We buy jointly for railways, hospitals and universities that are opening self-service coffee counters.
We need a six-axis collaborative robot arm, with a gripper and camera, that works as the barista.

1. Volume: 3,000 a year, all alike.
2. Payload: 5 kg at the tool face, out to 850 mm from the base axis. A hard stop puts 100 N on that face.
3. Speed: 180°/s on every axis.
4. Travel: on the bare arm, the base and the last wrist axis turn 360° either way. With gripper and camera at work, the base still swings through 180° and the hand tips a jug by 100°.
5. Accuracy: it returns to a taught point within 0.5 mm.
6. Hand: paper cups about 75 mm across where gripped, with walls leaning 8°, and jugs of that width; 1 kg at most. The camera must see into the cup.
7. Mass with hand and camera: 22 kg at most.
8. Mounting: our steel pedestal has four M8 threads on a 132 mm circle and two 8 mm dowels on 120 mm.
9. Tool face: ISO 9409-1-50-4-M6, with an eight-pin M8 socket that gives 24 V at 600 mA.
10. Supply: our control cabinet gives 48 V DC, limited to 12 A, and one RS-485 pair. The arm draws about 200 W in use.
11. Environment: steam, milk splashes and daily wiping; IP54.
12. Safety: it works beside customers without a fence and stops on contact, to ISO 10218-1. If power fails at rest, it keeps its load and the tool face sinks 50 mm at most. A technician can free each axis by hand.
13. Repair: a failed joint is exchanged at the counter with hand tools, from few kinds of spares.
14. The maker should be an established machine builder with machining, sheet-metal, assembly and electronics shops, and suppliers of castings, forgings, mouldings, extrusions, springs, gears, motors and surface treatment.

---

## What 5 kg at 850 mm asks of each axis

With the arm level, the payload puts 5 × 9.81 × 0.85 = 42 N m on the shoulder. The arm's own weight adds about 56 N m, an estimate until it is weighed. That makes 98 N m lasting. A hard stop slows the payload by (100 − 49) / 5 = 10 m/s², about 1 g, and the arm by up to as much: at most 100 × 0.85 + 2 × 56 = 197 N m.

At wrist 1 the tool face is at most √(94.65² + 82.3²) = 125 mm from the axis. Payload and links ask about 7.5 N m there, and a hard stop about 15 N m.

An error of 0.5 mm at 850 mm is 2 arcminutes, shared by all the axes.

## Choices that shape the arm

| Choice | Taken | Weighed against it | Why that loses |
|---|---|---|---|
| Joint sizes | three large, three small | six large | gears and motors alone add 3 × 1.42 = 4.3 kg: 23.4 kg in all, and 34 N m more on the shoulder |
| Elbow joint | same as the shoulder's | a middle size | lighter, but a third family of castings, boards and spares |
| Gear | strain wave, 101:1 | planetary with 3 arcminutes of play | 0.74 mm at the tool from the shoulder alone |
| Brake | pin and slipping star | dry spring-applied disc | sinks less, but at friction 0.35 and 15 mm radius its coil must hold off 92 N; the pin's spring gives 2.5 N |
| Wires | loose, through hollow shafts | slip rings | endless turning isn't asked, and each joint gains sliding contacts |
| Tube ends | bonded | welded | heat softens the T6 tube and distorts machined faces |

## Reaching out and folding back

The links are 425 and 392.25 mm, so wrist 1 reaches 817 mm from the shoulder. The next wrist link adds 94.65 mm with the hand pointing down: 912 mm.

A cast elbow piece steps the forearm back beside the upper arm. The tubes' centres are 121 mm apart, which leaves 41 mm between them. ISO 13854 asks 100 mm for a hand, so the controller must guard that gap; this isn't shown yet.

The upper tube is 86 × 4 mm. Under the payload it adds 0.10 mm of bending at 850 mm; the forearm's 75 × 2.5 mm section would add 0.23 mm there. The forearm carries less moment, so the lighter tube serves it.

## Torque through motor, gear and screws

| | Base, shoulder, elbow | Wrists |
|---|---|---|
| Worst need, lasting / hard stop | 98 / 197 N m | 7.5 / 15 N m |
| Joint rating, lasting / peak | 108 / 150 N m | 11 / 28 N m |
| Lasting motor torque × 101, before losses | 152 N m | 27 N m |
| Motor speed needed / unloaded | 3,030 / 3,650 rpm | 3,030 / 3,400 rpm |

Motors and gears are bought: frameless 48 V motors, and size 25 and 14 gear units whose crossed roller bearing carries the output. The large gear bears 284 N m. Its bearing's tilting load must be confirmed with the supplier. A hard stop is past the joint's 150 N m, so in everyday stops the controller brakes by at most 5 m/s² at the tool: 98 + 5 × (5 × 0.85 + 56 / 9.81) = 148 N m. The supplier must say how many hard ones the gear stands.

Ten M4 screws on 101 mm join large parts. In a hard stop the outermost takes 197,000 × 0.866 / (4 × 50.5) = 845 N, against about 3 kN of preload at 2.4 N m. At the shoulder's output the stop twists the joint instead: friction of 0.15 holds 10 × 3,000 × 0.15 × 0.0505 = 227 N m. Small joints use eight M3.

At a joint's output the screws are started first. Their heads pass keyholes in the output flange, a twist seats them, and an open spanner tightens them through a 4.5 mm gap. No bolt flange stands outside the barrel.

## Keeping the jug up without power

A three-spoked star is squeezed on the motor shaft between greased spacers. Without power a spring lifts a pin into its path; a solenoid pushes the pin clear.

In a large joint the wave spring gives (6 − 3.5) × 155 = 387 N. At friction 0.10, on two faces at 15 mm, the star slips at 1.16 N m, or 117 N m at the joint. That holds the loaded shoulder, and slipping limits the shock. A dead stop from full speed still puts 1,060 MPa on a spoke, past the usual 900 MPa yield of 42CrMo4: the stars need a harder temper, not specified so far.

The price is play. The star may turn 120° before it meets the pin: 1.2° at the joint. Shoulder, elbow and wrists together can let the tool face sink 33 mm before the pins catch the stars, and further while the stars slip to a stop. Gear friction apart, with open windings the shoulder's would slip by 1.2 × 98 / (117 − 98) = 6.2°, or 92 mm at the tool. When power fails at rest, the drives therefore short the motors' windings, which brakes fall and slip alike. On a turning motor the short would add to the star's shock on the gear, so a drive arms it only at rest. To release the brake, the motor first eases the star off the pin. A button under each lid does it by hand.

A large motor makes 48 V at 3,650 rpm, or 382 rad/s, and is ordered with at most 0.4 ohm between two leads when hot. Shorted, it brakes its joint with (48 / 382)² / 0.4 × 101² = 403 N m per rad/s, so the loaded shoulder sinks at 98 / 403 = 0.24 rad/s. Payload, arm and rotor come to about 3.6 + 4.9 + 2.3 = 11 kg m² there. Once the pin has caught the star, its friction carries the load, and the windings end the slip within 11 × 0.24 / 403 = 0.0066 rad, or 6 mm at the tool. The stars of elbow and wrists hold at least twice their load and add 3 mm at most: 33 + 6 + 3 = 42 mm.

That takes the loaded shoulder under 0.2 s. The elbow sinks more slowly: under the payload alone, 5 × 9.81 × 0.425 = 21 N m, its play of 0.021 rad lasts 0.021 × 403 / 21 = 0.4 s. On each drive board a capacitor of 470 µF keeps the gate drivers up for 0.00047 × 3 / 0.002 = 0.7 s, while they draw 2 mA and their 12 V falls to 9 V.

## Wires that twist a full turn

The wires lie on the axis, gripped at each end so that twist can't reach a plug. A large joint has 115 mm of free length: 360 / 0.115 = 3,130°/m, where the wire bears 3,440. A small one has 86 mm: 4,190 against 4,410°/m.

Each pole is split into four thin wires, so 12 A becomes 3 A each. The elbow's board fuses the forearm and wrist at 5 A. Each joint has its own drive board on the RS-485 pair, and a board in the tool flange makes the 24 V.

The socket has no pins for video, so the camera's USB lead runs in an outside sleeve strapped to the tubes.

## Cup, jug and camera

A bought 24 V, 12 W gripper takes 0.5 A and has its own power-off brake. Vee-shaped fingers with rubber pads leaning 8° close on 2 × (16 − 6 + 29 − 4) × cos 20° = 66 mm and take up to 86 mm. The camera looks down at 25° from behind the rim.

## Pieces and how they are made

| Piece | Material | Process and what it asks |
|---|---|---|
| Housings, elbow piece | aluminium A380 | die-cast, seats machined; draft, ribs, 0.5 mm of stock on the faces |
| Tubes | aluminium 6063-T6 | extruded; ends machined for a 0.15 mm glue line |
| Base plate, tube ends, output and tool flanges, gripper adapter | aluminium 6061-T6 | turned, then milled or drilled |
| Bearing plates, wire tubes, encoder hubs | aluminium 6061-T6 | turned; plates also milled and drilled, hubs drilled |
| Motor shafts | 42CrMo4 | turned, journals ground |
| Brake stars; pins | 42CrMo4 | blanked; turned |
| Brake springs | spring steel | coiled |
| Brake spacers; clamp rings | phosphor bronze; stainless 304 | blanked |
| Mounting plates | aluminium 5052-H32 | stamped and bent |
| Lids; gaskets | PC-ABS; foam | moulded; die-cut |
| Slide rings; flat rings, finger pads | PTFE; NBR | turned; moulded |
| Fingers; camera bracket | aluminium 6061-T6; 5052-H32 | laser-cut; the fingers also drilled, the bracket also bent |
| Boards | FR4 | etched, reflowed |
| Cable holder | PA12 | sintered |

Each housing size runs at 9,000 a year, enough to justify its die.

## Building and exchanging a joint

Seal and stator go into the housing first, then the shaft with its bearings, the gear from the output end, the brake, encoders and board. The arm is built from the base plate outward. Wires are threaded as each joint goes on; rubber rings and lids close the joints.

A joint comes off with keys, an open spanner and a contact extractor. The wires' contacts must first leave their plugs, because they pass the shaft singly. The new joint then needs calibration.

## Against the brief

| Target | Verdict |
|---|---|
| 3,000 a year | processes suit it; not costed; sintering needs a supplier that the brief doesn't list |
| 5 kg at 850 mm, 100 N | lasting torque of 98 of 108 N m and everyday stops of 148 of 150 N m not settled, as both rest on the arm's estimated weight: it must be weighed, and any excess taken off; hard stop not met: up to 197 of 150 N m with the arm's own inertia, to be tested; bearing tilt to be confirmed |
| 180°/s | met unloaded; to be tested at full load; not met beside customers, where the speed cap leaves the outstretched arm 0.25 / 0.85 = 0.29 rad/s, or 17°/s; the buyers must still say whether that pace will do |
| 360° either way | wire twist is within its limit by 9% at the base and 5% at the wrist; to be tested |
| With gripper and camera | limits set at 200° of base swing and 110° of tipping; the sleeve's run to be tested |
| 0.5 mm | to be tested |
| Cups, jugs, camera | size met: 66 to 86 mm; grip and view to be tested |
| 22 kg | met: 19.1 kg |
| Pedestal, tool face, socket | met: four 8.5 mm holes on 132 mm and two of 8 mm on 120 mm; four M6 on 50 mm; eight pins, 24 V at 0.6 A |
| 48 V, 12 A, about 200 W | voltage met, and wiring with 3 of 5 A in each thin supply wire up to the elbow; consumption to be tested; peaks not met if all axes pull at once: 8.5 A beyond the elbow and 98 × π / 48 = 6.4 A in the shoulder make 14.9 A, so the controller must be given a cap on their sum |
| IP54 | lip rings, gaskets and sealing washers fitted; to be tested; gripper and camera have no rating yet and must be ordered to IP54 |
| Stop on contact | to be tested; that the safety functions reach performance level d, category 3, as ISO 10218-1:2011 asks, must be worked out |
| Power loss | met by calculation: 42 of 50 mm, 33 of them play, with the windings shorted; to be tested |
| Freeing by hand | a button under each lid; the force it takes under load to be tested; the arm must be propped first, as a freed shoulder can fall |
| Joint exchange | hand tools and two joint sizes suffice; calibration at the counter to be tested |

Weak spots: contact is inferred from motor current and encoders, without torque sensors. Shoulder and elbow together can swing the tool at π × (0.85 + 0.425) = 4.0 m/s, so beside customers the controller keeps every point of arm and hand below 0.25 m/s, the reduced speed of ISO 10218-1. At 5 m/s² it brakes from there within 0.25² / (2 × 5) = 0.006 m. Contact tests must still prove that speed safe, and drinks take longer: a move of one metre lasts at least 4 s. The wrist wires have only 5% in hand on twist. The outside sleeve restricts all six axes while fitted. If a joint is moved far without power, the operator must confirm its position at start-up.

The hard stop is still missed. Either the supplier shows that the gear stands 197 N m as often as the counter will ask it, or the large joints need a stronger gear, which the model below doesn't have. I won't release it before that is settled and contact tests have proved the speed beside customers safe.

design.py (build123d, millimetres) builds the pieces and their assembly, and ends with product, the parts list, where each made piece names the folder of its shop programs. Its other words: bodies: what moves as one, the first standing still; joins: how the copies of a body hold; joints: a tree, each at 0 in the pose drawn; stops: copies that meet at the end of a range; couples: gears, screws, belts and cables; followers: pushed along until they touch; springs: their two ends; cables: drawn only; order: each copy with the way it comes from, and how far; show: about six seconds of the product at work; stands: false if it is held, hung or bolted down; mounted: what a wall, door or bench holds; part_of: the larger machine; yearly: how many are made in a year; spec: the ratings, loads, sizes and flows of such a product; drives: what moves each axis; tools: tool points with their payload; harnesses: wires and cables with their ends, holds and runs, cut to length. Part 1 of 3:

FILE: design.py
"""Six-axis collaborative arm, 5 kg and 850 mm, fitted out as a barista."""
import functools
import math

from build123d import *


# ---------------------------------------------------------------- axes and pose
SHOULDER_HEIGHT, UPPER_ARM, FOREARM = 89.16, 425, 392.25
UPPER_ARM_OFFSET, WRIST_OFFSET, WRIST_LENGTH, TOOL_LENGTH = 135.85, 109.15, 94.65, 82.3
POSE = {"base": 160, "shoulder": 8.5, "elbow": 129.5, "wrist 1": -63, "wrist 2": -93, "wrist 3": 0}
# The axes have no stops. The controller ends their travel, and keeps elbow and wrist from folding into the arm.
# It counts the turns. At start-up it checks the count against the output encoders, and asks the operator if a joint has been moved far.
TRAVEL, SPEED, RATIO = 360, 180, 101  # fixed flexspline of 200 teeth, output ring of 202

# ---------------------------------------------------------------- base plate
BASE_R, BASE_H, BASE_EDGE, BASE_NECK, BASE_FLOOR = 74.5, 22, 9, 14, 3
BASE_TURN = 267
# The plate stands on the counter's steel pedestal, which comes up flush through the worktop and has the two dowels.
# The bolts go 17 into its steel and take 20 N m
BASE_BOLT, BASE_BOLT_R, BASE_BOLT_HOLE, BASE_BOLT_SEAT, BASE_BOLTS = 25, 66, 8.5, 8, (45, 135, 225, 315)  # four M8 on 132
BASE_NOTCH_R, BASE_NOTCH_ANGLE = 7, 50
BASE_DOWEL_R, BASE_DOWEL, BASE_DOWEL_DEPTH, BASE_DOWELS = 60, 8, 6, (90, 270)  # two 8 H7 from below
GLAND_Z, GLAND_THREAD, GLAND_SLOT, BASE_CABLE = 11, 16, 46, 9  # the slot takes a spanner of 19
LEDGE_Z, LEDGE_R, EARTH_R, EARTH_ANGLE, EARTH_LUG = 12, 35, 40, 255, 0.8  # the earth screw stands on a ledge inside


# ---------------------------------------------------------------- the two joint modules
# A module's z runs from its output face to its lid, and its branch points along +x.
class Joint:
    """What both sizes share, and the heights of the stack behind the motor."""
    stock, draft, wall_draft = 0.5, 0.7, 1.5  # die casting
    pilot_depth, pilot_play, side_screw_z, side_slot = 4, 0.04, 2.7, 3.1
    close_play, seat_play, bearing_grip, seal_grip, grommet_grip, stretch = 0.02, 0.01, 0.003, 0.1, 0.25, 0.75  # on the radius
    flat_play = 0.08  # between each of the shaft's flats and the wave generator's
    preload_h = 0.9  # the wave washer that lets the front bearing float, as fitted
    ledge_t, ledge_w, clamp_t, nip, clamp_land = 1, 1.5, 1, 0.1, 3  # the rear bearing locates the shaft both ways: a ring clamps it on the plate's ledge
    seal_lip, seal_press = 1, 0.3  # the flat ring's lip, and how far the housing's mouth bends it
    lip, bead, gasket, squeezed = 3, 1.5, 2.5, 1.7  # the foam takes up the tolerance of the standoffs
    shim, gap, star_teeth, wave_turns = 0.5, 0.5, 3, 3
    spigot, disc, head, ring = 1.5, 1, 3, 1.6
    middle_standoff, board = 10, 1.6
    post_thread = 7

    def __init__(self):
        self.seat = Plane((0, 0, self.seat_z)).rotated((0, -self.slope, 0))  # where the lid bears
        self.rim_plane = self.seat.offset(-self.squeezed)
        self.bolt_slot, self.side_slot_r = self.bolt + 0.3, self.r - 16.5
        self.seat_r, self.journal_r = self.bearing_r + self.seat_play, self.shaft_r + self.bearing_grip  # H7 and k5
        self.flat_r = self.cam_flats / 2 - self.flat_play
        self.plate_top = self.plate_z + self.plate_t
        self.front_bearing_z = self.front_seat_z + self.preload_h
        self.clamp_z, self.clamp_r = self.rear_bearing_z + self.bearing_w, self.clamp_screw_r + self.clamp_land
        self.lower_clip_z = self.clamp_z + self.shim
        self.wave_z = self.lower_clip_z + self.clip_t
        self.star_z = self.wave_z + self.wave_h + self.shim
        self.upper_clip_z = self.star_z + self.star_t + self.shim
        self.groove_w, self.grooves = self.clip_t + 0.1, (self.lower_clip_z, self.upper_clip_z - 0.1)
        self.flats_z, self.hub_z = self.star_z - self.shim - self.gap, self.upper_clip_z + self.clip_t
        self.mount_z = self.plate_top + self.lower_standoff
        self.mount_top = self.mount_z + self.mount_t
        self.shaft_end = self.mount_z - self.head - self.gap
        self.ring_z = self.mount_top + self.head + 0.8
        self.tube_end = self.ring_z + self.ring
        self.board_z = self.mount_top + self.middle_standoff
        self.board_top = self.board_z + self.board
        self.pin_head = self.star_z - self.gap - self.plate_top
        self.stroke = self.star_t + 2 * self.gap
        self.spring_z = self.plate_top - self.pin_stem - self.spring_fitted
        self.cord_room = 0.75 * self.cord  # depth of an O-ring's groove

    def on_seat(self, r, rise=0.0):
        """A row of skin() that runs round the barrel, parallel to the lid's seat."""
        fall = r * math.tan(math.radians(self.slope))
        return -r, self.seat_z + rise - fall, r, self.seat_z + rise + fall, r


class Large(Joint):
    name, r, wall, gate = "Large", 58, 3.2, 23
    branch_z = SHOULDER_HEIGHT - BASE_H
    branch_x = UPPER_ARM_OFFSET - branch_z
    mouth_z, seat_z, slope, top = 8, 108, 21, 140
    crotches, blend = (1, 1), 24
    # connection: five M4 to a side
    bolt, bolt_r, bolts, bolt_length, bolt_thread = 4, 50.5, (30, 60, 90, 120, 150, 210, 240, 270, 300, 330), 12, 9
    hexagon, hex_head, washer_r, washer_t = 7, 2.8, 4, 0.8
    rim, pilot_r, pilot_bore, keyhole, twist, rib = 3.5, 46, 43, 8.6, 9, 8
    slide_r, slide_top, mouth_depth = 54.7, 10, 15
    # lid
    lid_rows = (-56.5, 108, 57.5, 133, 57), (-55, 126, 56.5, 136.3, 55.5), (-50, 128, 54, 136.8, 52), (-40, 129, 48, 136.5, 44)
    lid_room = (-54, 108, 55, 131.5, 54.5), (-52.5, 124, 54.3, 133.8, 53), (-48.5, 125.6, 52.5, 134.2, 50.5), (-40, 126.5, 48, 134, 44)
    lid_wall, panels = 2.5, ()
    post_r, posts, upper_standoffs, lower_standoff = 48, (45, 135, 225, 315), (10, 5, 5, 10), 18
    # strain wave gear size 25
    gear_r, gear_z, spline_r, spline_w, teeth_r, race_r, race_z, hat_z, bulkhead_z = 55, 11, 42.5, 10, 31.5, 43, 22, 41, 44
    gear_screw_r, gear_screws, gear_screw_length, gear_thread = 51, tuple(range(15, 360, 30)), 30, 9.5
    out_screw_r, out_screws, out_screw_length, out_screw_z = 38.5, tuple(range(15, 360, 30)), 30, 4
    hub_r, grease_r, rib_top = 45, 22, 59
    cord, cord_groove, flange_o_ring, housing_o_ring = 1.5, 2, 66, 92  # the O-rings that close the grease room
    # motor, its shaft in two 6805 bearings, and the wire tube
    shaft_r, shaft_bore, nose_r, cam_r, cam_flats, rotor_bore = 12.5, 9.5, 11, 12, 22.4, 14
    nose_groove_r, preload_t, preload_free = 10.5, 0.4, 1.9  # 40 N on the bearings
    bearing, bearing_r, inner_ring_r, bearing_w, front_seat_z, rear_bearing_z = "6805", 18.5, 14.4, 7, 40, 75
    clamp_bore, clamp_screw_r, clamp_screws = 17, 24, (45, 135, 225, 315)  # the gear pulls or pushes the shaft with up to 120 N
    seal_r, seal_w, seal_z, nose_seal_r, floor_z = 16, 4, 34, 14, 48
    stator_r, stator_bore, stack_z, stack, winding = 38, 26.5, 51.5, 22, 3  # 1.5 N m ask 16 kPa of its air gap; the potted tooth coils have short ends
    plate_r, plate_z, plate_t, plate_hub_r, notch_r = 53, 80, 4, 22.5, 10
    tube_r, tube_bore, tube_seat = 8.5, 7, 8
    # brake: 385 N on the star, which runs greased (friction 0.10 to 0.15) and slips at 1.15 to 1.7 N m. At the joint that is 116 N m at the least,
    # and 165 to 250 N m with the gear's friction; the loaded shoulder needs 98, and the gear bears 284
    clip_t, groove_r, washer_out, washer_flats = 1.2, 11.95, 17.5, 23.4
    wave_b, wave_t, wave_h, wave_free = 4.2, 0.65, 3.5, 6  # 155 N/mm: 0.2 of wear costs 8%
    star_r, star_t, spoke_root, spoke_knee, root_fillet = 40, 1.4, 9, 3, 6  # stopped dead from full speed (0.21 J), a spoke takes 800 N and 1060 MPa
    tip_angle, tip_r = 22, 0.8
    pin_r, pin_angle, pin_d, pin_head_d, pin_stem = 42.5, 105, 6, 14, 20
    spring_d, spring_wire, spring_coils, spring_fitted, spring_free = 5.5, 0.5, 7, 9, 12.5  # 2.5 N lift the pin between two spokes; up, a hot solenoid beats its 0.8 N
    solenoid_r, solenoid_top, solenoid_ear, plunger_r = 5.5, 9, (-6, 8.5), 1.5
    # encoders and board
    disc_r, mount_r, mount_t, board_r, rise_r, board_hole, board_notch_r = 27, 43.5, 2, 49, 47.5, 7, 51.5
    guard_r, guard_w = 43, 14  # the guard between the motor's leads and the star
    pegs = (30.2, 200), (26.3, 0)  # radius and angle of the two supply sockets' pegs
    motor_angle, motor_head_angle, output_head_angle = 270, 70, 175
    rated, peak, wire_grip = 108, 150, 1.5
    motor_wire, motor_pitch, motor_amps, lead_r, tie_r = "AWG16 PTFE", 2.4, 12, 47.5, 47.7
    lengths = {"motor": (29, 31), "brake": 10, "motor encoder": 38, "output encoder": 34, "tie": 30, "grommet": 25, "twist": 245}  # free lengths of the leads


class Small(Joint):
    name, r, wall, gate = "Small", 37.5, 2.5, 12
    branch_z = 49
    branch_x = WRIST_LENGTH - branch_z
    mouth_z, seat_z, slope, top = 7.5, 73, 24, 100
    crotches, blend = (3.5, 1), 16
    # connection: four M3 to a side
    bolt, bolt_r, bolts, bolt_length, bolt_thread = 3, 30.5, (45, 75, 105, 135, 225, 255, 285, 315), 10, 7.5
    hexagon, hex_head, washer_r, washer_t = 5.5, 2, 3, 0.5
    rim, pilot_r, pilot_bore, keyhole, twist, rib = 3, 26.5, 17.5, 6.8, 12, 6.5
    slide_r, slide_top, mouth_depth = 34.1, 9, 13.5
    # lid
    lid_rows = (-37, 88, 37.3, 97, 37.2), (-36.8, 104, 36.8, 104, 36.8), (-34.5, 105, 34.5, 105, 34.5), (-27, 105.2, 27, 105.2, 27)
    lid_room = (-35.2, 87.5, 35.5, 96, 35.4), (-35, 102.3, 35, 102.3, 35), (-33.3, 103.2, 33.3, 103.2, 33.3), (-27, 103.4, 27, 103.4, 27)
    lid_wall, panels = 1.8, ((140, 24, 87), (175, 10, 93), (196, 24, 87))  # start angle, width, top
    post_r, posts, upper_standoffs, lower_standoff = 30.5, (60, 180, 300), (8, 8, 8), 15
    # strain wave gear size 14
    gear_r, gear_z, spline_r, spline_w, teeth_r, race_r, race_z, hat_z, bulkhead_z = 35, 9.5, 25, 6, 17.8, 26.5, 17.5, 29, 31.5
    gear_screw_r, gear_screws, gear_screw_length, gear_thread = 32, tuple(range(20, 360, 40)), 20, 7
    out_screw_r, out_screws, out_screw_length, out_screw_z = 22, tuple(22.5 + a for a in range(0, 360, 45)), 20, 3
    hub_r, grease_r, rib_top = 26.7, 14, 43
    cord, cord_groove, flange_o_ring, housing_o_ring = 1, 1.5, 36, 57
    # motor, its shaft in two 6803 bearings, and the wire tube
    shaft_r, shaft_bore, nose_r, cam_r, cam_flats, rotor_bore = 8.5, 6, 7, 8, 14.6, 9.5
    nose_groove_r, preload_t, preload_free = 6.7, 0.3, 1.4  # 20 N on the bearings
    bearing, bearing_r, inner_ring_r, bearing_w, front_seat_z, rear_bearing_z = "6803", 13, 9.95, 5, 28.5, 52.5
    clamp_bore, clamp_screw_r, clamp_screws = 12.2, 16.5, (60, 180, 300)  # 40 N
    seal_r, seal_w, seal_z, nose_seal_r, floor_z = 11.5, 3, 24.5, 10, 34.5
    stator_r, stator_bore, stack_z, stack, winding = 25, 14.5, 38, 13, 3
    plate_r, plate_z, plate_t, plate_hub_r, notch_r = 33.7, 56, 3, 15, 7
    tube_r, tube_bore, tube_seat = 5.5, 4, 5
    # brake: 108 N on the greased star, which slips at 0.22 to 0.33 N m; with the gear's friction that holds 32 to 48 N m
    clip_t, groove_r, washer_out, washer_flats = 1, 8.1, 12, 15.6
    wave_b, wave_t, wave_h, wave_free = 2.6, 0.35, 2.7, 5  # 47 N/mm
    star_r, star_t, spoke_root, spoke_knee, root_fillet = 27.5, 1.1, 6.5, 2.2, 4  # 0.04 J, 340 N and 730 MPa
    tip_angle, tip_r = 25, 0.6
    pin_r, pin_angle, pin_d, pin_head_d, pin_stem = 29, 140, 4, 9, 13
    spring_d, spring_wire, spring_coils, spring_fitted, spring_free = 3.6, 0.3, 10, 5, 9  # 0.9 N with the pin down, 0.45 N with it up
    solenoid_r, solenoid_top, solenoid_ear, plunger_r = 4.5, 7, (-5, 7), 1
    # encoders and board
    disc_r, mount_r, mount_t, board_r, rise_r, board_hole, board_notch_r = 19, 28, 1.5, 32, 31, 5, 36
    guard_r, guard_w, pegs = 28.8, 10, ()
    motor_angle, motor_head_angle, output_head_angle = 270, 90, 222
    rated, peak, wire_grip = 11, 28, 1.2
    motor_wire, motor_pitch, motor_amps, lead_r, tie_r = "AWG24 silicone", 1.4, 2, 31.9, 32.2
    lengths = {"motor": (22, 27), "brake": 11, "motor encoder": 28, "output encoder": 24, "tie": 27, "grommet": 15, "twist": 120}


LARGE, SMALL = Large(), Small()
SLIDE_WALL, STANDOFF_AF = 1.5, 4.5
STANDOFFS = {5: 6, 8: 6, 10: 6, 15: 8, 18: 10}  # length: its stud
HEAD_LENGTH, HEAD_WIDTH, HEAD_SCREW, HEAD_OVER = 8, 15, 5, 2  # encoder read heads
TAB_OUT, TAB_WIDTH, TAB_LENGTH, TAB_HEAD = 1.5, 5, 9, 8  # the tab that the wires are tied to; its head keeps the tie on
GUARD_GAP, STAR_CLEAR = 1, 2  # the motor leads' guard ends just over the bearing plate, whose notches begin outside the star
PEG, PEG_PITCH = 1.7, 10  # the pegs of a Nano-Fit header with ten pins
SUNK = 0.15  # how far a wave spring is drawn into its seats
ARMATURE, BUTTON_PROUD = 5, 1  # pressed home, the release button still stands over the board
POCKET_R, SEALING_WASHER = 3.2, 0.5  # sunk lid screws

# ---------------------------------------------------------------- upper arm, elbow, forearm
UPPER_R, UPPER_WALL, UPPER_FLANGE, UPPER_COLLAR, UPPER_COLLAR_R, UPPER_SPIGOT = 43, 4, 4, 7, 44.5, 25
UPPER_SPAN = UPPER_ARM - 2 * LARGE.branch_x
FORE_WALL, BOND = 2.5, 0.15  # the glue line; the tubes are bonded in a jig
SKIM, SEAT_SPARE = 0.5, 1  # the tubes' ends are faced, and bored or turned by more than the extrusion's tolerance
UPPER_SEAT_R, FORE_SEAT_R, FORE_STUB_R = UPPER_R - UPPER_WALL + SKIM, SMALL.r - FORE_WALL + SKIM, SMALL.r - SKIM
ELBOW_STEP = LARGE.branch_x - (WRIST_OFFSET - WRIST_LENGTH)
ELBOW_END, ELBOW_END_R, ELBOW_SOCKET, ELBOW_PIN = 72, 41.5, 25, 9
ELBOW_ROWS = ((-58, -34, 58, -7, 58), (-30, -66, 57, -11, 47), (-2, -99, 61, -12.7, 42),
              (ELBOW_END, -ELBOW_STEP - ELBOW_END_R, ELBOW_END, -ELBOW_STEP + ELBOW_END_R, ELBOW_END_R))
ELBOW_ROOM = (-54, -12, 54.2, -12, 52.5), (-52, -52, 53.8, -52, 42, 28), (-5, -82, 52, -82, 33, 46), (34, -90, 51, -90, 8, 46)
END_RING_GAP, END_RING_COLLAR, END_RING_SPIGOT, END_RING_BORE, END_RING_PIN, END_RING_SQUEEZE = 4, 2, 18, 22, 13.5, 0.3
FORE_TUBE_Z = SMALL.rim + END_RING_GAP + END_RING_COLLAR
FORE_TUBE = FOREARM - SMALL.branch_x - FORE_TUBE_Z - ELBOW_END + ELBOW_SOCKET

# ---------------------------------------------------------------- tool flange, ISO 9409-1-50-4-M6
TOOL_H = TOOL_LENGTH - SMALL.branch_z
TOOL_SPIGOT_R, TOOL_SPIGOT, TOOL_RECESS_R, TOOL_RECESS = 31.5, 6.5, 15.75, 6
TOOL_BOLT_R, TOOL_BOLTS, TOOL_THREAD, TOOL_PIN, TOOL_PIN_DEPTH = 25, (45, 135, 225, 315), 8, 6, 6
TOOL_SINK = 7  # the five holes in the face are countersunk
TOOL_LEDGE, TOOL_WELL, TOOL_WELL_R = 19, 23, 16
TOOL_RELIEF_X, TOOL_RELIEF, TOOL_RELIEF_DEPTH = -18.5, 14, 3.5  # under the pins of the board's socket
TOOL_BOARD_R, TOOL_BOARD_SCREW_R, TOOL_BOARD_SCREWS, WASHER_T = 24.5, 20, (90, 270), 0.5  # two washers lift the board off the metal
TOOL_TIE_X, TOOL_TIE_SLOT, TOOL_TIE_WEB = -3.5, (4, 1.6), 3.4  # a tie goes through two slots in the board and holds the wires from wrist 3
TOOL_SEAM_Z, TOOL_SEAM, TOOL_SEAM_DEPTH = 6, 0.5, 0.3  # the fine line round the flange
SOCKET_Z, SOCKET_FLAT, SOCKET_POCKET, SOCKET_OUT, SOCKET_IN = 14.5, 35.5, (15, 20), 9.5, 9
SOCKET_NUT, SOCKET_NUT_AF, PLUG_THREAD = 2, 10, 7

# ---------------------------------------------------------------- hand and camera
# The arm's 5 kg are rated at the tool face. This hand is for cups and jugs of 1 kg at most, and grips a paper cup with 10 N.
ADAPTER_H, ADAPTER_SPIGOT, ADAPTER_SEAT, ADAPTER_PIN, ADAPTER_PIN_DEPTH = 10, 4, 4, 5.97, 7
GRIPPER, GRIPPER_SCREW = (24, 72, 70), 10
JAW, JAW_Y, JAW_SCREWS, JAW_STROKE = (16, 18, 6), 16, (-4.5, 4.5), (-6, 14)
FINGER_W, FINGER_T, FINGER_FOOT = 12, 7, 8
VEE_Y, VEE_Z, VEE_ANGLE, VEE_ROOT, VEE_TIP = 29, 56, 20, 25, 75
PAD_H, PAD_LENGTH, PAD_T, PAD_HUG, PAD_TAPER = 26, 36, 4, 5, 8  # the taper is that of a paper cup
PAD_DRAFT = 4  # of the pad's ends, where the mould's halves shut on each other
CAMERA, CAMERA_X, CAMERA_TILT, CAMERA_SCREW = (30, 30, 20), 20, 25, 8  # it looks down on the cup's mouth from behind its rim
BRACKET_Z, BRACKET_T, BRACKET_W, BRACKET_LEG, BRACKET_SCREW_Z, BRACKET_KNEE, BRACKET_TIP = 34, 4, 26, 22, 49, 70, 28
CLAMP_X, CLAMP_SCREW_X, CLAMP_W, CLAMP_T, CLAMP_FOOT = 46, 31, 12, 1.5, 2

# ---------------------------------------------------------------- tool cable
SLEEVE_R, STRAP_W, STRAP_T = 8, 5, 1
UPPER_STRAPS, UPPER_SLEEVE_ANGLE = (59, 233), 203
FORE_STRAPS, FORE_SLEEVE_ANGLE = (124, 286), 273
HOLDER_W, HOLDER_ARM, HOLDER_RISE, HOLDER_TURN = 13, 44, 34, -70
HOLDER_FOOT, HOLDER_KEY, HOLDER_ROOT, HOLDER_T, HOLDER_EYE, LOOP_R, LOOP_W = 10, 3, 5, 1.2, 5, 10.2, 2.5

PITCH = {2: 0.4, 2.5: 0.45, 3: 0.5, 4: 0.7, 5: 0.8, 6: 1, 8: 1.25}
UP, DOWN = (Align.CENTER, Align.CENTER, Align.MIN), (Align.CENTER, Align.CENTER, Align.MAX)
FLIP, RADIAL = Rot(180, 0, 0), Rot(0, 90, 0)


# ================================================================ sketches and tools
def half_section(*corners):
    """Half section through corners (r, z). A third number chamfers that corner, or rounds it if negative."""
    with BuildSketch() as sketch:
        Polygon(*[c[:2] for c in corners], align=None)
        for r, z, size in (c for c in corners if len(c) > 2):
            corner = sketch.vertices().sort_by_distance((r, z, 0))[0]
            chamfer(corner, size) if size > 0 else fillet(corner, -size)
    return Plane.XZ * sketch.sketch


def turned(*corners):
    with BuildPart() as piece:
        revolve(half_section(*corners), Axis.Z)
    return piece.part


def ring(inner, outer, z0, z1):
    return turned((inner, z0), (outer, z0), (outer, z1), (inner, z1))


def polar(r, angle, z=0.0):
    return r * math.cos(math.radians(angle)), r * math.sin(math.radians(angle)), z


def around(r, angles, z=0.0, turn=Location()):
    """Places on a circle, each with its x pointing outward."""
    return [Rot(0, 0, a) * Pos(r, 0, z) * turn for a in angles]


def lean(depth, draft=Joint.draft):
    return depth * math.tan(math.radians(draft))


def tapped(d, thread):
    """A blind tapped hole down from z = 0, drilled two pitches deeper."""
    core, depth = (d - PITCH[d]) / 2, thread + 2 * PITCH[d]
    return turned((0, 0), (d / 2, 0), (d / 2, -thread), (core, -thread), (core, -depth), (0, -depth - 0.6 * core))


def cast_rib(start, end, width, depth):
    """A rib along x with round ends, which hangs from z = 0 and thickens downward by the draft."""
    with BuildPart() as rib:
        with BuildSketch():
            with Locations(((start + end) / 2, 0)):
                SlotOverall(end - start, width)
        extrude(amount=-depth, taper=-Joint.draft)
    return rib.part


QUARTER = 1, math.sqrt(0.5), 1  # the weights that make a quarter circle


def skin(*rows):
    """A smooth solid drawn from its first row to its last and steered by the others. A row is an oval, symmetric about y = 0:
    x and z of its back, x and z of its front, its half width, and the x of its widest place if that isn't midway."""
    def quarter(row, front, side):
        xb, zb, xf, zf, half = row[:5]
        xm, zm = row[5] if len(row) > 5 else (xb + xf) / 2, (zb + zf) / 2
        x, z = (xf, zf) if front else (xb, zb)
        return [(x, 0, z), (x, side * half, z), (xm, side * half, zm)]
    quarters = [(front, side) for front in (True, False) for side in (1, -1)]
    walls = [Face.make_bezier_surface([quarter(row, *q) for row in rows], [list(QUARTER)] * len(rows)) for q in quarters]
    ends = [Face(Wire([Edge.make_bezier(*quarter(row, *q), weights=list(QUARTER)) for q in quarters])) for row in (rows[0], rows[-1])]
    return Solid(Shell(walls + ends)).fix()


def tee(s, z0, z1, x1):
    """Barrel from z0 to z1 and branch out to x1, in a blend that is tight in the crotches and broad at the sides."""
    def patch(rows):
        return Face.make_bezier_surface(rows, [[a * b for b in (QUARTER if len(rows[0]) == 3 else (1, 1))] for a in QUARTER])
    r, h, faces = s.r, s.branch_z, []
    for side in (r, -r):
        for way, end, crotch in zip((-1, 1), (z0, z1), s.crotches):
            stations = (0, side, s.blend), (r, side, crotch), (r, 0, crotch)
            faces.append(patch([[(x, y, end), (x, y, h + way * (x + f))] for x, y, f in stations]))
            faces.append(patch([[(x, y, h + way * (x + f)), (x, y, h + way * x), (x + f, y, h + way * x)] for x, y, f in stations]))
            faces.append(patch([[(x + f, y, h + way * x), (x1, y, h + way * x)] for x, y, f in stations]))
        tips = [(0, side, h + way * s.blend) for way in (-1, 1)]
        faces.append(Face(Wire([Edge.make_line(*tips), *[Edge.make_tangent_arc((s.blend, side, h), (-1, 0, 0), tip) for tip in tips]])))
    faces.append(Face.revolve(Edge.make_line((0, r, z0), (0, r, z1)), 180, Axis.Z))
    faces += [Face(Wire.make_circle(r, plane)) for plane in (Plane.XY.offset(z0), Plane.XY.offset(z1), Plane((x1, 0, h), (0, 1, 0), (1, 0, 0)))]
    return Solid(Shell(faces)).fix()


def branch(s):
    """A housing's connecting face: z points out of it, x toward the lid."""
    return Location(Plane((s.branch_x, 0, s.branch_z), (0, 0, 1), (1, 0, 0)))


def side_screw_place(s):
    return Pos(s.r, 0, -s.side_screw_z) * RADIAL


def connection_holes(s):
    """The tapped holes of a connecting face at z = 0, and the one for the side screw that clocks it."""
    side = side_screw_place(s) * Pos(0, 0, 1) * ring(0, 1.5, s.pilot_r - s.r - 2, 0)
    return [at * tapped(s.bolt, s.bolt_thread) for at in around(s.bolt_r, s.bolts)] + [side]


def connection_ribs(s, depth, width):
    """Ribs behind a cast connecting face: they take its screws, and their tips centre the pilot."""
    rib = cast_rib(s.pilot_r - 0.8, s.r + s.rib, width, depth)
    return [at * rib for at in around(0, (0, *s.bolts), s.stock + 0.5)]


# ================================================================ housing
def front_core(s):
    """The gear's room as cast."""
    z0, mouth, bore, face = s.mouth_z - s.stock, s.slide_r + SLIDE_WALL - 0.3, s.gear_r - 0.3, s.bulkhead_z - s.stock
    step, clear, hub, nose = s.mouth_depth - s.stock, s.bulkhead_z + s.cord_room + 0.1, s.bearing_r + s.wall, s.seal_z - 2
    return turned((0, z0), (mouth, z0), (mouth - 0.2, step), (bore, step), (bore - lean(face - step), face), (s.race_r + 1.5, face),
                  (s.race_r + 0.5, clear), (hub + 0.5, clear, -1), (hub - 1.5, nose, -1), (0, nose))


def barrel_room(s):
    """All that lies inside the barrel's wall behind the bulkhead."""
    wide = s.r - s.wall + lean(s.top - s.seat_z, s.wall_draft)
    return turned((0, s.floor_z), (wide - lean(s.top - s.floor_z, s.wall_draft), s.floor_z, -1.5), (wide, s.top), (0, s.top))


@functools.cache
def rear_core(s):
    """The motor's room as cast: seats for seal, bearing and stator, and pockets between the ribs round them."""
    sleeve_top, post_top, seat = s.stack_z + s.stack - 1, s.plate_z + s.stock, s.stator_r - 0.7
    foot, shoulder = s.front_seat_z + s.stock, s.stack_z + s.stock
    with BuildPart() as core:
        add(barrel_room(s))
        sleeve = s.stator_r + s.wall
        revolve(half_section((0, 0), (sleeve + lean(sleeve_top), 0), (sleeve, sleeve_top), (0, sleeve_top)), Axis.Z, mode=Mode.SUBTRACT)
        for angles, width, top in ((s.gear_screws, s.rib, s.rib_top), (s.posts, 7, post_top), ([s.pin_angle], s.pin_d + 3, post_top)):
            with Locations(around(0, angles, top)):
                add(cast_rib(s.stator_r - width, s.r + width, width, top - s.bulkhead_z), mode=Mode.SUBTRACT)
        revolve(half_section((0, s.seal_z - 2), (s.shaft_r + 1, s.seal_z - 2), (s.shaft_r + 1.1, s.seal_z + s.stock), (s.seal_r - 0.5, s.seal_z + s.stock),
                             (s.seal_r - 0.3, foot, 1.2), (s.bearing_r - 0.5, foot), (s.bearing_r - 0.3, s.floor_z), (s.stator_r - 1.2, s.floor_z, -0.8),
                             (s.stator_r - 1, shoulder), (seat, shoulder), (seat + lean(post_top - shoulder), post_top + 1), (0, post_top + 1)), Axis.Z)
    return core.part


@functools.cache
def branch_core(s):
    """The branch's room as cast. It opens into the barrel behind the gear, for the wires."""
    wide, depth = s.r - s.wall - 0.3, s.branch_x
    with BuildPart() as core:
        add(branch(s) * turned((0, s.stock), (wide, s.stock), (wide - 1.5 * lean(depth), -depth), (0, -depth)))
        add([branch(s) * rib for rib in connection_ribs(s, depth + 2, s.rib)], mode=Mode.SUBTRACT)
        add(barrel_room(s), mode=Mode.SUBTRACT)
        with BuildPart(mode=Mode.SUBTRACT):  # the gear's wall stays, up to a sill
            with BuildSketch():
                Circle(s.r)
                Rectangle(s.r, 2 * s.r)
            extrude(amount=s.plate_z)
            split(bisect_by=Plane((s.r, 0, s.rib_top + 0.5)).rotated((0, 2 * s.draft, 0)), keep=Keep.BOTTOM)
    return core.part


def gear_seats(s):
    """Seats for the slide ring, the gear (H7) and its O-ring"""
    mouth, seat, rebate, floor = s.slide_r + SLIDE_WALL + 0.1, s.gear_r + s.seat_play, s.housing_o_ring / 2 + s.cord, s.bulkhead_z + s.cord_room
    return turned((0, 0), (mouth, 0), (mouth, s.mouth_depth), (seat, s.mouth_depth, 0.4), (seat, s.bulkhead_z), (rebate, s.bulkhead_z), (rebate, floor),
                  (s.race_r, floor), (s.race_r, s.mouth_depth), (0, s.mouth_depth))


def datum_bore(s):
    """Radius of the hole in front of the shaft seal. The motor's seats are centred on it, and it on the gear's."""
    return s.shaft_r + 1.4


@functools.cache
def housing(s):
    with BuildPart() as piece:
        add(tee(s, s.mouth_z, s.top, s.branch_x))
        split(bisect_by=s.rim_plane, keep=Keep.BOTTOM)
        for core in (front_core(s), rear_core(s), branch_core(s), gear_seats(s)):
            add(core, mode=Mode.SUBTRACT)
        Cylinder(datum_bore(s), s.front_seat_z, align=UP, mode=Mode.SUBTRACT)
        # seats for seal, bearing, stator and bearing plate
        revolve(half_section((0, s.seal_z), (s.seal_r, s.seal_z), (s.seal_r, s.front_seat_z), (s.seat_r, s.front_seat_z),
                             (s.seat_r, s.floor_z - 0.4), (s.bearing_r + 1, s.floor_z + 0.6), (s.bearing_r + 1, s.stack_z), (s.stator_r, s.stack_z),
                             (s.stator_r, s.plate_z, 0.4), (s.plate_r + 0.4, s.plate_z), (s.plate_r + 0.4, s.plate_top), (0, s.plate_top)), Axis.Z, mode=Mode.SUBTRACT)
        with Locations(around(s.gear_screw_r, s.gear_screws, s.bulkhead_z, FLIP)):
            add(tapped(s.bolt, s.gear_thread), mode=Mode.SUBTRACT)
        with Locations(around(s.post_r, s.posts, s.plate_z)):
            add(tapped(3, s.post_thread), mode=Mode.SUBTRACT)
        with Locations(polar(s.pin_r, s.pin_angle, s.plate_z)):
            Cylinder(s.pin_d / 2, s.plate_z - s.spring_z, align=DOWN, mode=Mode.SUBTRACT)
        with Locations(branch(s)):
            add(pilot_seat(s), mode=Mode.SUBTRACT)
            add(connection_holes(s), mode=Mode.SUBTRACT)
    return piece.part


def pilot_seat(s):
    return turned((0, 1), (s.pilot_r + 1.4, 1), (s.pilot_r, -0.4), (s.pilot_r, -s.pilot_depth - 1), (0, -s.pilot_depth - 1))


# ================================================================ lid and seals
def lid_screw_heights(s):
    return [s.board_top + standoff + s.lid_wall for standoff in s.upper_standoffs]


@functools.cache
def lid_outside(s):
    with BuildPart() as outside:
        add(skin(s.on_seat(s.r), *s.lid_rows))
        add(skin(s.on_seat(s.r + s.bead, -s.lip), s.on_seat(s.r + s.bead - 0.1, 2), s.on_seat(s.r + s.bead - 0.2, 3), s.on_seat(s.r - s.bead, 3.1)))
        for start, width, top in s.panels:
            foot = s.seat_z + polar(s.r, start + width / 2)[0] * math.tan(math.radians(s.slope)) + 0.5
            panel = half_section((s.r - 3, foot), (s.r + 0.5, foot), (s.r - 0.3, top), (s.r - 3, top + 2))
            revolve(Rot(0, 0, start) * panel, Axis.Z, width)
        for angle, z in zip(s.posts, lid_screw_heights(s)):
            with Locations(around(s.post_r, [angle], z, FLIP)):  # notches for the screws
                add(cast_rib(-POCKET_R, 15, 2 * POCKET_R, 15), mode=Mode.SUBTRACT)
    return outside.part


@functools.cache
def lid_inside(s):
    with BuildPart() as room:
        add(skin(s.on_seat(s.r - s.lid_wall, -1), *s.lid_room))
        add(skin(s.on_seat(s.r + 0.3, -s.lip - 1), s.on_seat(s.r + 0.2)))
        for angle, z in zip(s.posts, lid_screw_heights(s)):
            with Locations(around(s.post_r, [angle], z - s.lid_wall, FLIP)):
                add(cast_rib(-POCKET_R - 1.5, 15, 2 * POCKET_R + 3, 15), mode=Mode.SUBTRACT)
            with Locations(polar(s.post_r, angle, z)):
                Cylinder(1.7, s.lid_wall + 0.5, align=DOWN)
    return room.part


def lid(s):
    with BuildPart() as piece:
        add(lid_outside(s))
        add(lid_inside(s), mode=Mode.SUBTRACT)
    return piece.part


def gasket(s):
    stretch = 1 / math.cos(math.radians(s.slope))
    with BuildPart() as piece:
        with BuildSketch():
            Ellipse((s.r + 0.1) * stretch, s.r + 0.1)
            Ellipse((s.r - 3) * stretch, s.r - 3, mode=Mode.SUBTRACT)
        extrude(amount=s.gasket)
    return piece.part


def slide_ring(s):
    return turned((s.slide_r, s.rim), (s.slide_r + SLIDE_WALL, s.rim), (s.slide_r + SLIDE_WALL, s.slide_top, 0.4), (s.slide_r, s.slide_top))


def flat_ring_section(s):
    """From the bore's foot round the outside to the bore's top."""
    inner, outer, top, tip = s.slide_r + SLIDE_WALL - s.stretch, s.r - s.stretch / 2, s.mouth_z - s.seal_lip, s.mouth_z + s.seal_press
    return (inner, s.rim), (outer, s.rim), (outer, top), (inner + 1.1, top), (inner + 1.8, tip - 0.3), (inner + 1.8, tip), (inner + 0.9, tip), (inner, top)


def flat_ring(s):
    """The rubber ring over the screw heads, drawn as moulded. It is stretched over the slide ring, and its greased lip rubs on the housing's mouth."""
    return turned(*flat_ring_section(s))


def o_ring(bore, cord):
    with BuildPart() as piece:
        Torus((bore + cord) / 2, cord / 2)
    return piece.part


# ================================================================ output side
def side_slot(s):
    with BuildPart() as slot:
        with BuildSketch(Plane.XY.offset(-s.side_screw_z + s.side_slot / 2)):
            SlotCenterPoint((s.pilot_r, 0), (s.side_slot_r, 0), s.side_slot)
        extrude(amount=-s.pilot_depth)
    return slot.part


def keyholes(s):
    with BuildPart() as holes:
        with BuildSketch():
            for angle in s.bolts:
                SlotArc(Edge.make_circle(s.bolt_r, start_angle=angle, end_angle=angle + s.twist), s.bolt_slot)
            with Locations(around(s.bolt_r, [a + s.twist for a in s.bolts])):
                Circle(s.keyhole / 2)
        extrude(amount=s.rim)
    return holes.part


def tube_foot(s):
    """How deep the wire tube sits in the output flange."""
    return s.gear_z - s.seal_w - 1.5


def flange_groove(s):
    """For the O-ring under the circular spline."""
    middle = (s.flange_o_ring + s.cord) / 2
    return ring(middle - s.cord_groove / 2, middle + s.cord_groove / 2, s.gear_z - s.cord_room, s.gear_z)


def output_flange(s):
    pilot, seal_floor, collar = s.pilot_r - s.pilot_play, s.gear_z - s.seal_w, s.gear_z + 2
    with BuildPart() as piece:
        revolve(half_section((s.tube_seat, 0), (s.pilot_bore, 0), (s.pilot_bore, -s.pilot_depth), (pilot, -s.pilot_depth, 0.5), (pilot, 0), (s.r, 0, 0.3),
                             (s.r, s.rim, 0.3), (s.hub_r, s.rim), (s.hub_r, collar, 0.3), (s.spline_r, collar, 0.4), (s.spline_r, s.gear_z),
                             (s.nose_seal_r, s.gear_z, 0.4), (s.nose_seal_r, seal_floor), (s.nose_r + 1, seal_floor), (s.nose_r + 1, tube_foot(s)),
                             (s.tube_seat, tube_foot(s))), Axis.Z)
        add(flange_groove(s), mode=Mode.SUBTRACT)
        add(keyholes(s), mode=Mode.SUBTRACT)
        add(side_slot(s), mode=Mode.SUBTRACT)
        with Locations(around(s.out_screw_r, s.out_screws, s.out_screw_z)):
            Cylinder(s.bolt / 2 + 0.2, collar, align=UP, mode=Mode.SUBTRACT)
            Cylinder(s.hexagon / 2 + 0.25, collar, align=DOWN, mode=Mode.SUBTRACT)
        with Locations((-s.grease_r, 0, 0)):  # M3 grease hole
            Cylinder(1.5, s.gear_z, align=UP, mode=Mode.SUBTRACT)
    return piece.part


def wire_tube(s):
    neck = s.shaft_end + 0.5
    return turned((s.tube_bore, 0), (s.tube_seat - 0.02, 0, 0.3), (s.tube_seat - 0.02, tube_foot(s)), (s.tube_r, tube_foot(s)), (s.tube_r, neck),
                  (s.tube_seat - 0.02, neck), (s.tube_seat - 0.02, s.tube_end, 0.3), (s.tube_bore, s.tube_end))


def grommet(s):
    plug = s.tube_bore + s.grommet_grip
    return turned((s.tube_bore - 0.7, -1.5, -0.7), (s.tube_r + 1, -1.5, -0.7), (s.tube_r + 1, 0), (plug, 0), (plug, 4), (s.tube_bore - 0.7, 4))


def board_grommet(s):
    """Slit, so that it goes round the wires once they are threaded. It holds them on the axis, and keeps their twist from the plugs."""
    neck, lip = s.board_hole + s.grommet_grip, s.board_hole + 1
    return turned((s.wire_grip, -1, -0.5), (lip, -1, -0.5), (lip, 0), (neck, 0), (neck, s.board), (lip, s.board), (lip, s.board + 1, -0.5), (s.wire_grip, s.board + 1, -0.5))


def lip_seal(shaft, outer, width):
    return turned((shaft, 0), (outer, 0), (outer, width), (outer - 0.8, width), (outer - 0.8, 1), (shaft + 1, 1), (shaft + 0.8, width - 0.5), (shaft, width - 0.5))


def shaft_seal(s):
    return lip_seal(s.shaft_r, s.seal_r + s.seal_grip, s.seal_w)


def output_seal(s):
    return lip_seal(s.nose_r, s.nose_seal_r + s.seal_grip, s.seal_w)


# ================================================================ gear unit, bought with its own seals; no teeth, rollers or oval are drawn
def roller_track(s, r):
    mid, half = (s.race_z + s.hat_z) / 2, s.bolt / 2 + 0.5
    return (r, mid - half), (r + half, mid), (r, mid + half)


def bolted_ring(corners, r, angles, d):
    with BuildPart() as piece:
        revolve(half_section(*corners), Axis.Z)
        with Locations(around(r, angles)):
            Cylinder(d / 2, 60, align=UP, mode=Mode.SUBTRACT)
    return piece.part


def circular_spline(s):
    top = s.gear_z + s.spline_w
    return bolted_ring([(s.teeth_r, s.gear_z), (s.spline_r - 0.01, s.gear_z, 0.4), (s.spline_r - 0.01, top), (s.teeth_r, top)], s.out_screw_r, s.out_screws, s.bolt + 0.4)


def roller_inner_ring(s):
    z0, z1, r = s.gear_z + s.spline_w, s.hat_z - 1, s.race_r - 0.03
    return bolted_ring([(s.teeth_r + 1, z0), (r, z0), *roller_track(s, r), (r, z1), (s.teeth_r + 1, z1)], s.out_screw_r, s.out_screws, s.bolt)


def roller_outer_ring(s):
    corners = [(s.race_r, s.race_z), *roller_track(s, s.race_r), (s.race_r, s.hat_z), (s.gear_r - 0.01, s.hat_z), (s.gear_r - 0.01, s.race_z)]
    return bolted_ring(corners, s.gear_screw_r, s.gear_screws, s.bolt + 0.4)


def flexspline(s):
    inner, outer, z0, z1 = s.teeth_r - 0.7, s.teeth_r - 0.1, s.gear_z + 0.7, s.bulkhead_z
    corners = [(inner, z0), (outer, z0), (outer, z1 - 0.6, -0.8), (s.race_r + 1, z1 - 0.6), (s.race_r + 1, s.hat_z), (s.gear_r - 0.1, s.hat_z),
               (s.gear_r - 0.1, z1, 0.4), (inner, z1, -1.4)]
    return bolted_ring(corners, s.gear_screw_r, s.gear_screws, s.bolt + 0.4)


def cam_seat(s):
    """From where to where the wave generator and the circlip in its hub sit on the motor shaft."""
    return s.gear_z + 1, s.gear_z + s.spline_w + 0.5


def wave_generator(s):
    (z0, z1), r, ball = cam_seat(s), s.teeth_r - 0.75, s.spline_w / 2
    with BuildPart() as piece:
        revolve(half_section((0, z0 + s.groove_w), (s.cam_r + 3.5, z0 + s.groove_w), (s.cam_r + 3.5, z0), (r - 1 - ball, z0), (r - 1 - ball, z0 + 1.5), (r - 1, z0 + 1.5), (r - 1, z0), (r, z0), (r, z1), (r - 1, z1),
                             (r - 1, z1 - 1.5), (r - 1 - ball, z1 - 1.5), (r - 1 - ball, z1), (0, z1)), Axis.Z)
        with BuildSketch():
            Circle(s.cam_r + 0.02)
            Rectangle(3 * s.cam_r, s.cam_flats, mode=Mode.INTERSECT)
        extrude(amount=z1, mode=Mode.SUBTRACT)
    return piece.part


# ================================================================ motor
def stator(s):
    z0, z1, r, inner, outer = s.stack_z, s.stack_z + s.stack, s.stator_r - 0.02, s.stator_bore + 1.5, s.stator_r - 1.7
    return turned((s.stator_bore, z0), (inner, z0), (inner, z0 - s.winding, -2), (outer, z0 - s.winding, -2), (outer, z0), (r, z0), (r, z1), (outer, z1),
                  (outer, z1 + s.winding, -0.5), (inner, z1 + s.winding, -2), (inner, z1), (s.stator_bore, z1))


def rotor(s):
    with BuildPart() as piece:
        with BuildSketch(Plane.XY.offset(s.stack_z)):
            Circle(s.stator_bore - 0.5)
            Circle(s.rotor_bore + 0.02, mode=Mode.SUBTRACT)
            with PolarLocations(s.stator_bore - 0.5, 16):  # gaps between the magnets
                Rectangle(3, 0.8, mode=Mode.SUBTRACT)
        extrude(amount=s.stack)
    return piece.part


def motor_shaft(s):
    (cam0, cam1), r, nose, shoulder, stop = cam_seat(s), s.journal_r, tube_foot(s) + 1, s.front_bearing_z + s.bearing_w, s.rotor_bore + 1.5
    grooves = [p for z in s.grooves for p in ((r, z), (s.groove_r, z), (s.groove_r, z + s.groove_w), (r, z + s.groove_w))]  # DIN 471
    hub = cam0 + s.groove_w
    with BuildPart() as piece:
        revolve(half_section((s.shaft_bore, nose), (s.nose_r, nose, 0.4), (s.nose_r, cam0), (s.nose_groove_r, cam0), (s.nose_groove_r, hub), (s.cam_r, hub, 0.3),
                             (s.cam_r, cam1), (r, cam1, 0.2), (r, shoulder),
                             (s.rotor_bore, shoulder), (s.rotor_bore, s.stack_z - 2), (stop, s.stack_z - 2), (stop, s.stack_z), (s.rotor_bore, s.stack_z),
                             (s.rotor_bore, s.rear_bearing_z, 0.3), (r, s.rear_bearing_z), *grooves, (r, s.shaft_end, 0.4), (s.shaft_bore, s.shaft_end)), Axis.Z)
        with Locations(around(s.flat_r + 2, (90, 270), cam0)):  # flats that drive the wave generator
            Box(4, 2 * s.cam_r, cam1 - cam0, align=UP, mode=Mode.SUBTRACT)
        with Locations(around(s.washer_flats / 2 + 2, (0, 180), s.flats_z)):  # flats for the brake's spacers and the encoder hub's screw
            Box(4, 2 * s.shaft_r, s.shaft_end - s.flats_z, align=UP, mode=Mode.SUBTRACT)
    return piece.part


def ball_track(s, r):
    mid, half = s.bearing_w / 2, s.bearing_w / 5
    return (r, mid - half), (r + half, mid), (r, mid + half)


def bearing_inner(s):
    return turned((s.shaft_r, 0), (s.inner_ring_r, 0), *ball_track(s, s.inner_ring_r), (s.inner_ring_r, s.bearing_w), (s.shaft_r, s.bearing_w))


def bearing_outer(s):
    r = s.inner_ring_r + 0.25
    return turned((r, 0), (s.bearing_r, 0, 0.3), (s.bearing_r, s.bearing_w, 0.3), (r, s.bearing_w), *ball_track(s, r)[::-1])


def plate_notches(s):
    """Where the through wires and the motor's leads pass the bearing plate, clear of the brake star."""
    return [polar(s.star_r + STAR_CLEAR + s.notch_r, angle)[:2] for angle in (0, s.motor_angle)]


def bearing_plate(s):
    hub, foot, spigot = s.plate_hub_r, s.rear_bearing_z - s.ledge_t, s.stator_r - s.close_play
    bore, recess, floor = s.bearing_r - s.ledge_w, s.clamp_r + 0.3, s.clamp_z - s.nip
    with BuildPart() as piece:
        revolve(half_section((bore, foot), (hub, foot, 0.3), (hub, s.plate_z - s.spigot), (spigot, s.plate_z - s.spigot, 0.3), (spigot, s.plate_z),
                             (s.plate_r, s.plate_z, 0.3), (s.plate_r, s.plate_top), (recess, s.plate_top, 0.3), (recess, floor), (s.seat_r, floor, 0.4),
                             (s.seat_r, s.rear_bearing_z), (bore, s.rear_bearing_z)), Axis.Z)
        with Locations(around(s.clamp_screw_r, s.clamp_screws, floor)):  # M2 for the clamp ring
            Cylinder(1, floor - foot, align=DOWN, mode=Mode.SUBTRACT)
        with BuildSketch(Plane.XY.offset(s.plate_z)):
            with Locations(around(s.post_r, s.posts)):
                Circle(1.7)
            with Locations(polar(s.pin_r, s.pin_angle)):
                Circle(s.pin_d / 2 + 0.6)
            with Locations(plate_notches(s)):
                Circle(s.notch_r)
        extrude(amount=s.plate_t, mode=Mode.SUBTRACT)
    return piece.part


def clamp_ring(s):
    with BuildPart() as piece:
        with BuildSketch():
            Circle(s.clamp_r)
            Circle(s.clamp_bore, mode=Mode.SUBTRACT)
            with Locations(around(s.clamp_screw_r, s.clamp_screws)):
                Circle(1.1, mode=Mode.SUBTRACT)
        extrude(amount=s.clamp_t)
    return piece.part


def bearing_shim(s):
    """Between the rear bearing's inner ring and its circlip, which the brake's spring keeps pressed down on it."""
    return ring(s.shaft_r + 0.05, s.shaft_r + 1.5, 0, s.shim)


# ================================================================ brake
def clip(groove_r, outer, t):
    with BuildPart() as piece:  # DIN 471
        with BuildSketch():
            Circle(outer)
            Circle(groove_r, mode=Mode.SUBTRACT)
            with Locations((0, groove_r)):
                Rectangle(2, groove_r, mode=Mode.SUBTRACT)
        extrude(amount=t)
    return piece.part


def circlip(s):
    return clip(s.groove_r, s.washer_out - 1.5, s.clip_t)


def gear_circlip(s):
    return clip(s.nose_groove_r, s.nose_r + 2.3, s.clip_t)


def wavy_strip(inner, outer, t, angles, rise, closed):
    """A flat wire round z, whose underside lies at rise(angle). It is drawn into the parts that it presses apart."""
    rims = [Edge.make_spline([polar(r, a, rise(a) - SUNK) for a in angles], periodic=closed) for r in (inner, outer)]
    with BuildPart() as piece:
        add(Solid.extrude(Face.make_surface_from_curves(*rims), (0, 0, t)))
    return piece.part


def wave_washer(inner, outer, t, height):
    swing = (height - t) / 2 + SUNK
    return wavy_strip(inner, outer, t, range(0, 360, 15), lambda a: swing * (1 + math.cos(math.radians(3 * a))), True)


def wave_spring(s):
    """Crest to crest: each turn has 3.5 waves, which fade out toward the wire's two ends on their seats."""
    sweep, span, inner = 360 * s.wave_turns, s.wave_h - s.wave_t + 2 * SUNK, s.shaft_r + 0.2
    swing = (span / s.wave_turns - s.wave_t) / 2 - 0.02

    def rise(angle):
        middle = span * angle / sweep
        return middle + min(swing, middle, span - middle) * math.sin(math.radians(3.5 * angle))
    return wavy_strip(inner, inner + s.wave_b, s.wave_t, range(0, sweep + 1, 12), rise, False)


def preload_washer(s):
    return wave_washer(s.bearing_r - 2.8, s.bearing_r - 0.2, s.preload_t, s.preload_h)


def brake_spacer(s):
    """A friction washer. The shaft's flats turn it, so that only its face against the star can slip."""
    with BuildPart() as piece:
        with BuildSketch() as hole:
            Circle(s.shaft_r + 0.08)
            Rectangle(s.washer_flats + 0.16, 3 * s.shaft_r, mode=Mode.INTERSECT)
        Cylinder(s.washer_out, s.shim, align=UP)
        extrude(hole.sketch, amount=s.shim, mode=Mode.SUBTRACT)
    return piece.part


def brake_star(s):
    """A light hub with tapered spokes, which spring when the pin strikes them. It meets a flat flank of the pointed tip."""
    root, slope = s.washer_out - 1, math.radians(s.tip_angle)
    apex = s.star_r + s.tip_r * (1 / math.sin(slope) - 1)
    knee = apex - s.spoke_knee / 2 / math.tan(slope)
    with BuildPart() as piece:
        with BuildSketch() as outline:
            Circle(s.washer_out)
            with PolarLocations(0, s.star_teeth):
                Polygon((root, -s.spoke_root / 2), (knee, -s.spoke_knee / 2), (apex, 0), (knee, s.spoke_knee / 2), (root, s.spoke_root / 2), align=None)
            fillet([v for v in outline.vertices() if abs(Vector(v).length - s.washer_out) < 0.01], s.root_fillet)
            fillet([v for v in outline.vertices() if Vector(v).length > s.star_r], s.tip_r)
            Circle(s.shaft_r + 0.08, mode=Mode.SUBTRACT)
        extrude(amount=s.star_t)
    return piece.part


def brake_pin(s):
    stem, head = s.pin_d / 2 - 0.025, s.pin_head_d / 2
    return turned((0, -s.pin_stem), (stem, -s.pin_stem, 0.2), (stem, 0, -0.5), (head, 0), (head, s.pin_head, 0.2), (0, s.pin_head))


def brake_spring(s):
    return ring(s.spring_d / 2 - s.spring_wire, s.spring_d / 2, 0, s.spring_fitted)

def solenoid_screws(s):
    return [(s.solenoid_ear[0], side * s.solenoid_ear[1]) for side in (1, -1)]


def solenoid(s):
    """Tubular push solenoid; its flange lies under the mounting plate at z = 0."""
    with BuildPart() as piece:
        with BuildSketch() as flange:
            with Locations(solenoid_screws(s)):
                Circle(2.2)
            Polygon((0, -s.solenoid_r + 1), (0, s.solenoid_r - 1), *solenoid_screws(s), align=None)
            with Locations(solenoid_screws(s)):
                Circle(1, mode=Mode.SUBTRACT)
        extrude(flange.sketch, amount=-3)
        add(ring(0, s.solenoid_r, s.upper_clip_z - s.mount_z, s.solenoid_top))
        Cylinder(s.plunger_r + 0.04, 40, mode=Mode.SUBTRACT)
        add(ring(0, s.plunger_r + 1.1, -ARMATURE, s.stroke), mode=Mode.SUBTRACT)
    return piece.part


def plunger(s):
    """With the button on top that frees the brake by hand."""
    tip, top = s.star_z - s.gap - s.mount_z, s.board_top + BUTTON_PROUD - 1 - s.mount_z
    r = s.plunger_r
    return turned((0, tip), (r, tip), (r, -ARMATURE), (r + 1, -ARMATURE), (r + 1, 0), (r, 0), (r, top), (r + 0.6, top), (r + 0.6, top + 1), (0, top + 1))


# ================================================================ encoders, plate and board
def motor_hub_screw(s):
    return Pos(s.washer_flats / 2 + 4, 0, (s.hub_z + s.shaft_end - s.disc) / 2) * RADIAL


def motor_encoder_hub(s):
    bore, seat = s.shaft_r + s.close_play, s.shaft_end - s.disc
    with BuildPart() as piece:
        revolve(half_section((bore, s.hub_z), (s.shaft_r + 4, s.hub_z), (s.shaft_r + 4, seat), (s.shaft_r + 1.48, seat), (s.shaft_r + 1.48, s.shaft_end, 0.3),
                             (bore, s.shaft_end, 0.3)), Axis.Z)
        with Locations(motor_hub_screw(s)):
            Cylinder(1, 10, mode=Mode.SUBTRACT)
    return piece.part


def output_hub_screw(s):
    return Pos(s.tube_seat - 0.02 + 4, 0, s.ring_z - 1) * RADIAL


def output_encoder_hub(s):
    z0, top, seat = s.mount_top + 1, s.tube_end + 1, s.tube_seat + 4.48
    with BuildPart() as piece:
        revolve(half_section((s.tube_seat, z0, 0.3), (seat, z0, 0.3), (seat, s.tube_end), (s.tube_seat + 7, s.tube_end), (s.tube_seat + 7, top), (s.tube_bore, top, -0.8),
                             (s.tube_bore, s.tube_end), (s.tube_seat, s.tube_end)), Axis.Z)
        with Locations(output_hub_screw(s)):
            Cylinder(1, 10, mode=Mode.SUBTRACT)
    return piece.part


def encoder_disc(s):
    return ring(s.shaft_r + 1.5, s.disc_r, 0, s.disc)


def encoder_ring(s):
    return ring(s.tube_seat + 4.5, s.disc_r, 0, s.ring)


def head_place(s, angle):
    return around(s.disc_r + HEAD_OVER - HEAD_LENGTH / 2, [angle])[0]


HEAD_SCREWS = (0, HEAD_SCREW), (0, -HEAD_SCREW)


def make_read_head():
    with BuildPart() as piece:
        with BuildSketch():
            RectangleRounded(HEAD_LENGTH, HEAD_WIDTH, 1.5)
            with Locations(*HEAD_SCREWS):
                Circle(1, mode=Mode.SUBTRACT)
        extrude(amount=Joint.head)
    return piece.part


def bush(s):
    """A slit bearing that clips into the mounting plate. With the wire tube in it, it can't close to come out."""
    bore, hole, flange, barb = s.tube_seat + s.close_play, s.tube_seat + 1, s.tube_seat + 3, s.mount_top + 0.05
    with BuildPart() as piece:
        revolve(half_section((bore, s.mount_z - 1), (flange, s.mount_z - 1), (flange, s.mount_z), (hole - s.close_play, s.mount_z), (hole - s.close_play, barb),
                             (hole + 0.3, barb), (hole - 0.2, barb + 0.7), (bore, barb + 0.7)), Axis.Z)
        with Locations((hole, 0, s.mount_z)):
            Box(6, 2, 10, mode=Mode.SUBTRACT)
    return piece.part


def eared_disc(s, r, ear):
    """A disc with an ear on each post."""
    with BuildSketch() as outline:
        Circle(r)
        with Locations(around(s.post_r - 5, s.posts)):
            SlotCenterToCenter(10, 2 * ear)
        fillet([v for v in outline.vertices() if abs(math.hypot(v.X, v.Y) - r) < 0.01 and abs(v.Y) > 0.01], 1.5)
    return outline.sketch


def tabs(s):
    """What hangs from the mounting plate: the tab for the through wires, and the guard that stands between the motor's leads and the brake star.
    Each has an angle, the root of its bend, the width of its relief, its length and the width of its head. The ties go round their necks"""
    return ((0, s.mount_r + TAB_OUT - 2 * s.mount_t, s.mount_r + 10, TAB_LENGTH, TAB_HEAD),
            (s.motor_angle, s.guard_r - s.mount_t, s.guard_w + 4, s.lower_standoff - GUARD_GAP, s.guard_w))


def mounting_plate_face(s):
    with BuildSketch() as face:
        add(eared_disc(s, s.mount_r, 1.9 + s.mount_t))
        for angle, root, relief, _, _ in tabs(s):
            with Locations(around(root, [angle])):
                Rectangle(4 * s.mount_t, relief, mode=Mode.SUBTRACT)
                Rectangle(3 * s.mount_t, TAB_WIDTH, align=(Align.MAX, Align.CENTER))
        Circle(s.tube_seat + 1, mode=Mode.SUBTRACT)
        with Locations(around(s.post_r, s.posts)):  # wide enough for the plate to centre on the wire tube
            Circle(1.7, mode=Mode.SUBTRACT)
        with Locations(around(s.pin_r, [s.pin_angle])):
            Circle(s.solenoid_r + 0.2, mode=Mode.SUBTRACT)
            with Locations(solenoid_screws(s)):
                Circle(1.1, mode=Mode.SUBTRACT)
        with Locations(head_place(s, s.motor_head_angle), head_place(s, s.output_head_angle)):
            with Locations(*HEAD_SCREWS):
                Circle(1.1, mode=Mode.SUBTRACT)
    return face.sketch


def mounting_plate(s):
    t = s.mount_t
    with BuildPart() as piece:
        extrude(mounting_plate_face(s), amount=t)
        for angle, x, _, length, head in tabs(s):
            neck = half_section((x - 1, 0), (x + t, 0, -t), (x + t, -length), (x + 2 * t, -length), (x + 2 * t, t, -2 * t), (x - 1, t))
            extrude(Rot(0, 0, angle) * neck, amount=TAB_WIDTH / 2, both=True)
            with Locations(around(x + 1.5 * t, [angle], -length)):
                Box(t, head, length - TAB_LENGTH + t, align=UP)
    return piece.part


def drive_board(s):
    with BuildPart() as piece:
        with BuildSketch():
            add(eared_disc(s, s.board_r, 3.2))
            Circle(s.board_hole, mode=Mode.SUBTRACT)
            with Locations(around(s.post_r, s.posts)):
                Circle(1.6, mode=Mode.SUBTRACT)
            for r, angle in s.pegs:
                with Locations([Rot(0, 0, angle) * Pos(r, side * PEG_PITCH / 2) for side in (1, -1)]):
                    Circle(PEG / 2, mode=Mode.SUBTRACT)
            with Locations(around(s.board_notch_r, (0, s.motor_angle, s.motor_head_angle, s.output_head_angle))):  # the leads come up here
                SlotCenterToCenter(10, 10, mode=Mode.SUBTRACT)
            with Locations(around(s.pin_r + 4, [s.pin_angle])):  # and here the brake's, behind its release button
                SlotCenterToCenter(10, 10, mode=Mode.SUBTRACT)
        extrude(amount=s.board)
    return piece.part


# ================================================================ the made pieces of both modules
def make_large_housing(): return housing(LARGE)
def make_small_housing(): return housing(SMALL)
def make_large_lid(): return lid(LARGE)
def make_small_lid(): return lid(SMALL)
def make_large_gasket(): return gasket(LARGE)
def make_small_gasket(): return gasket(SMALL)
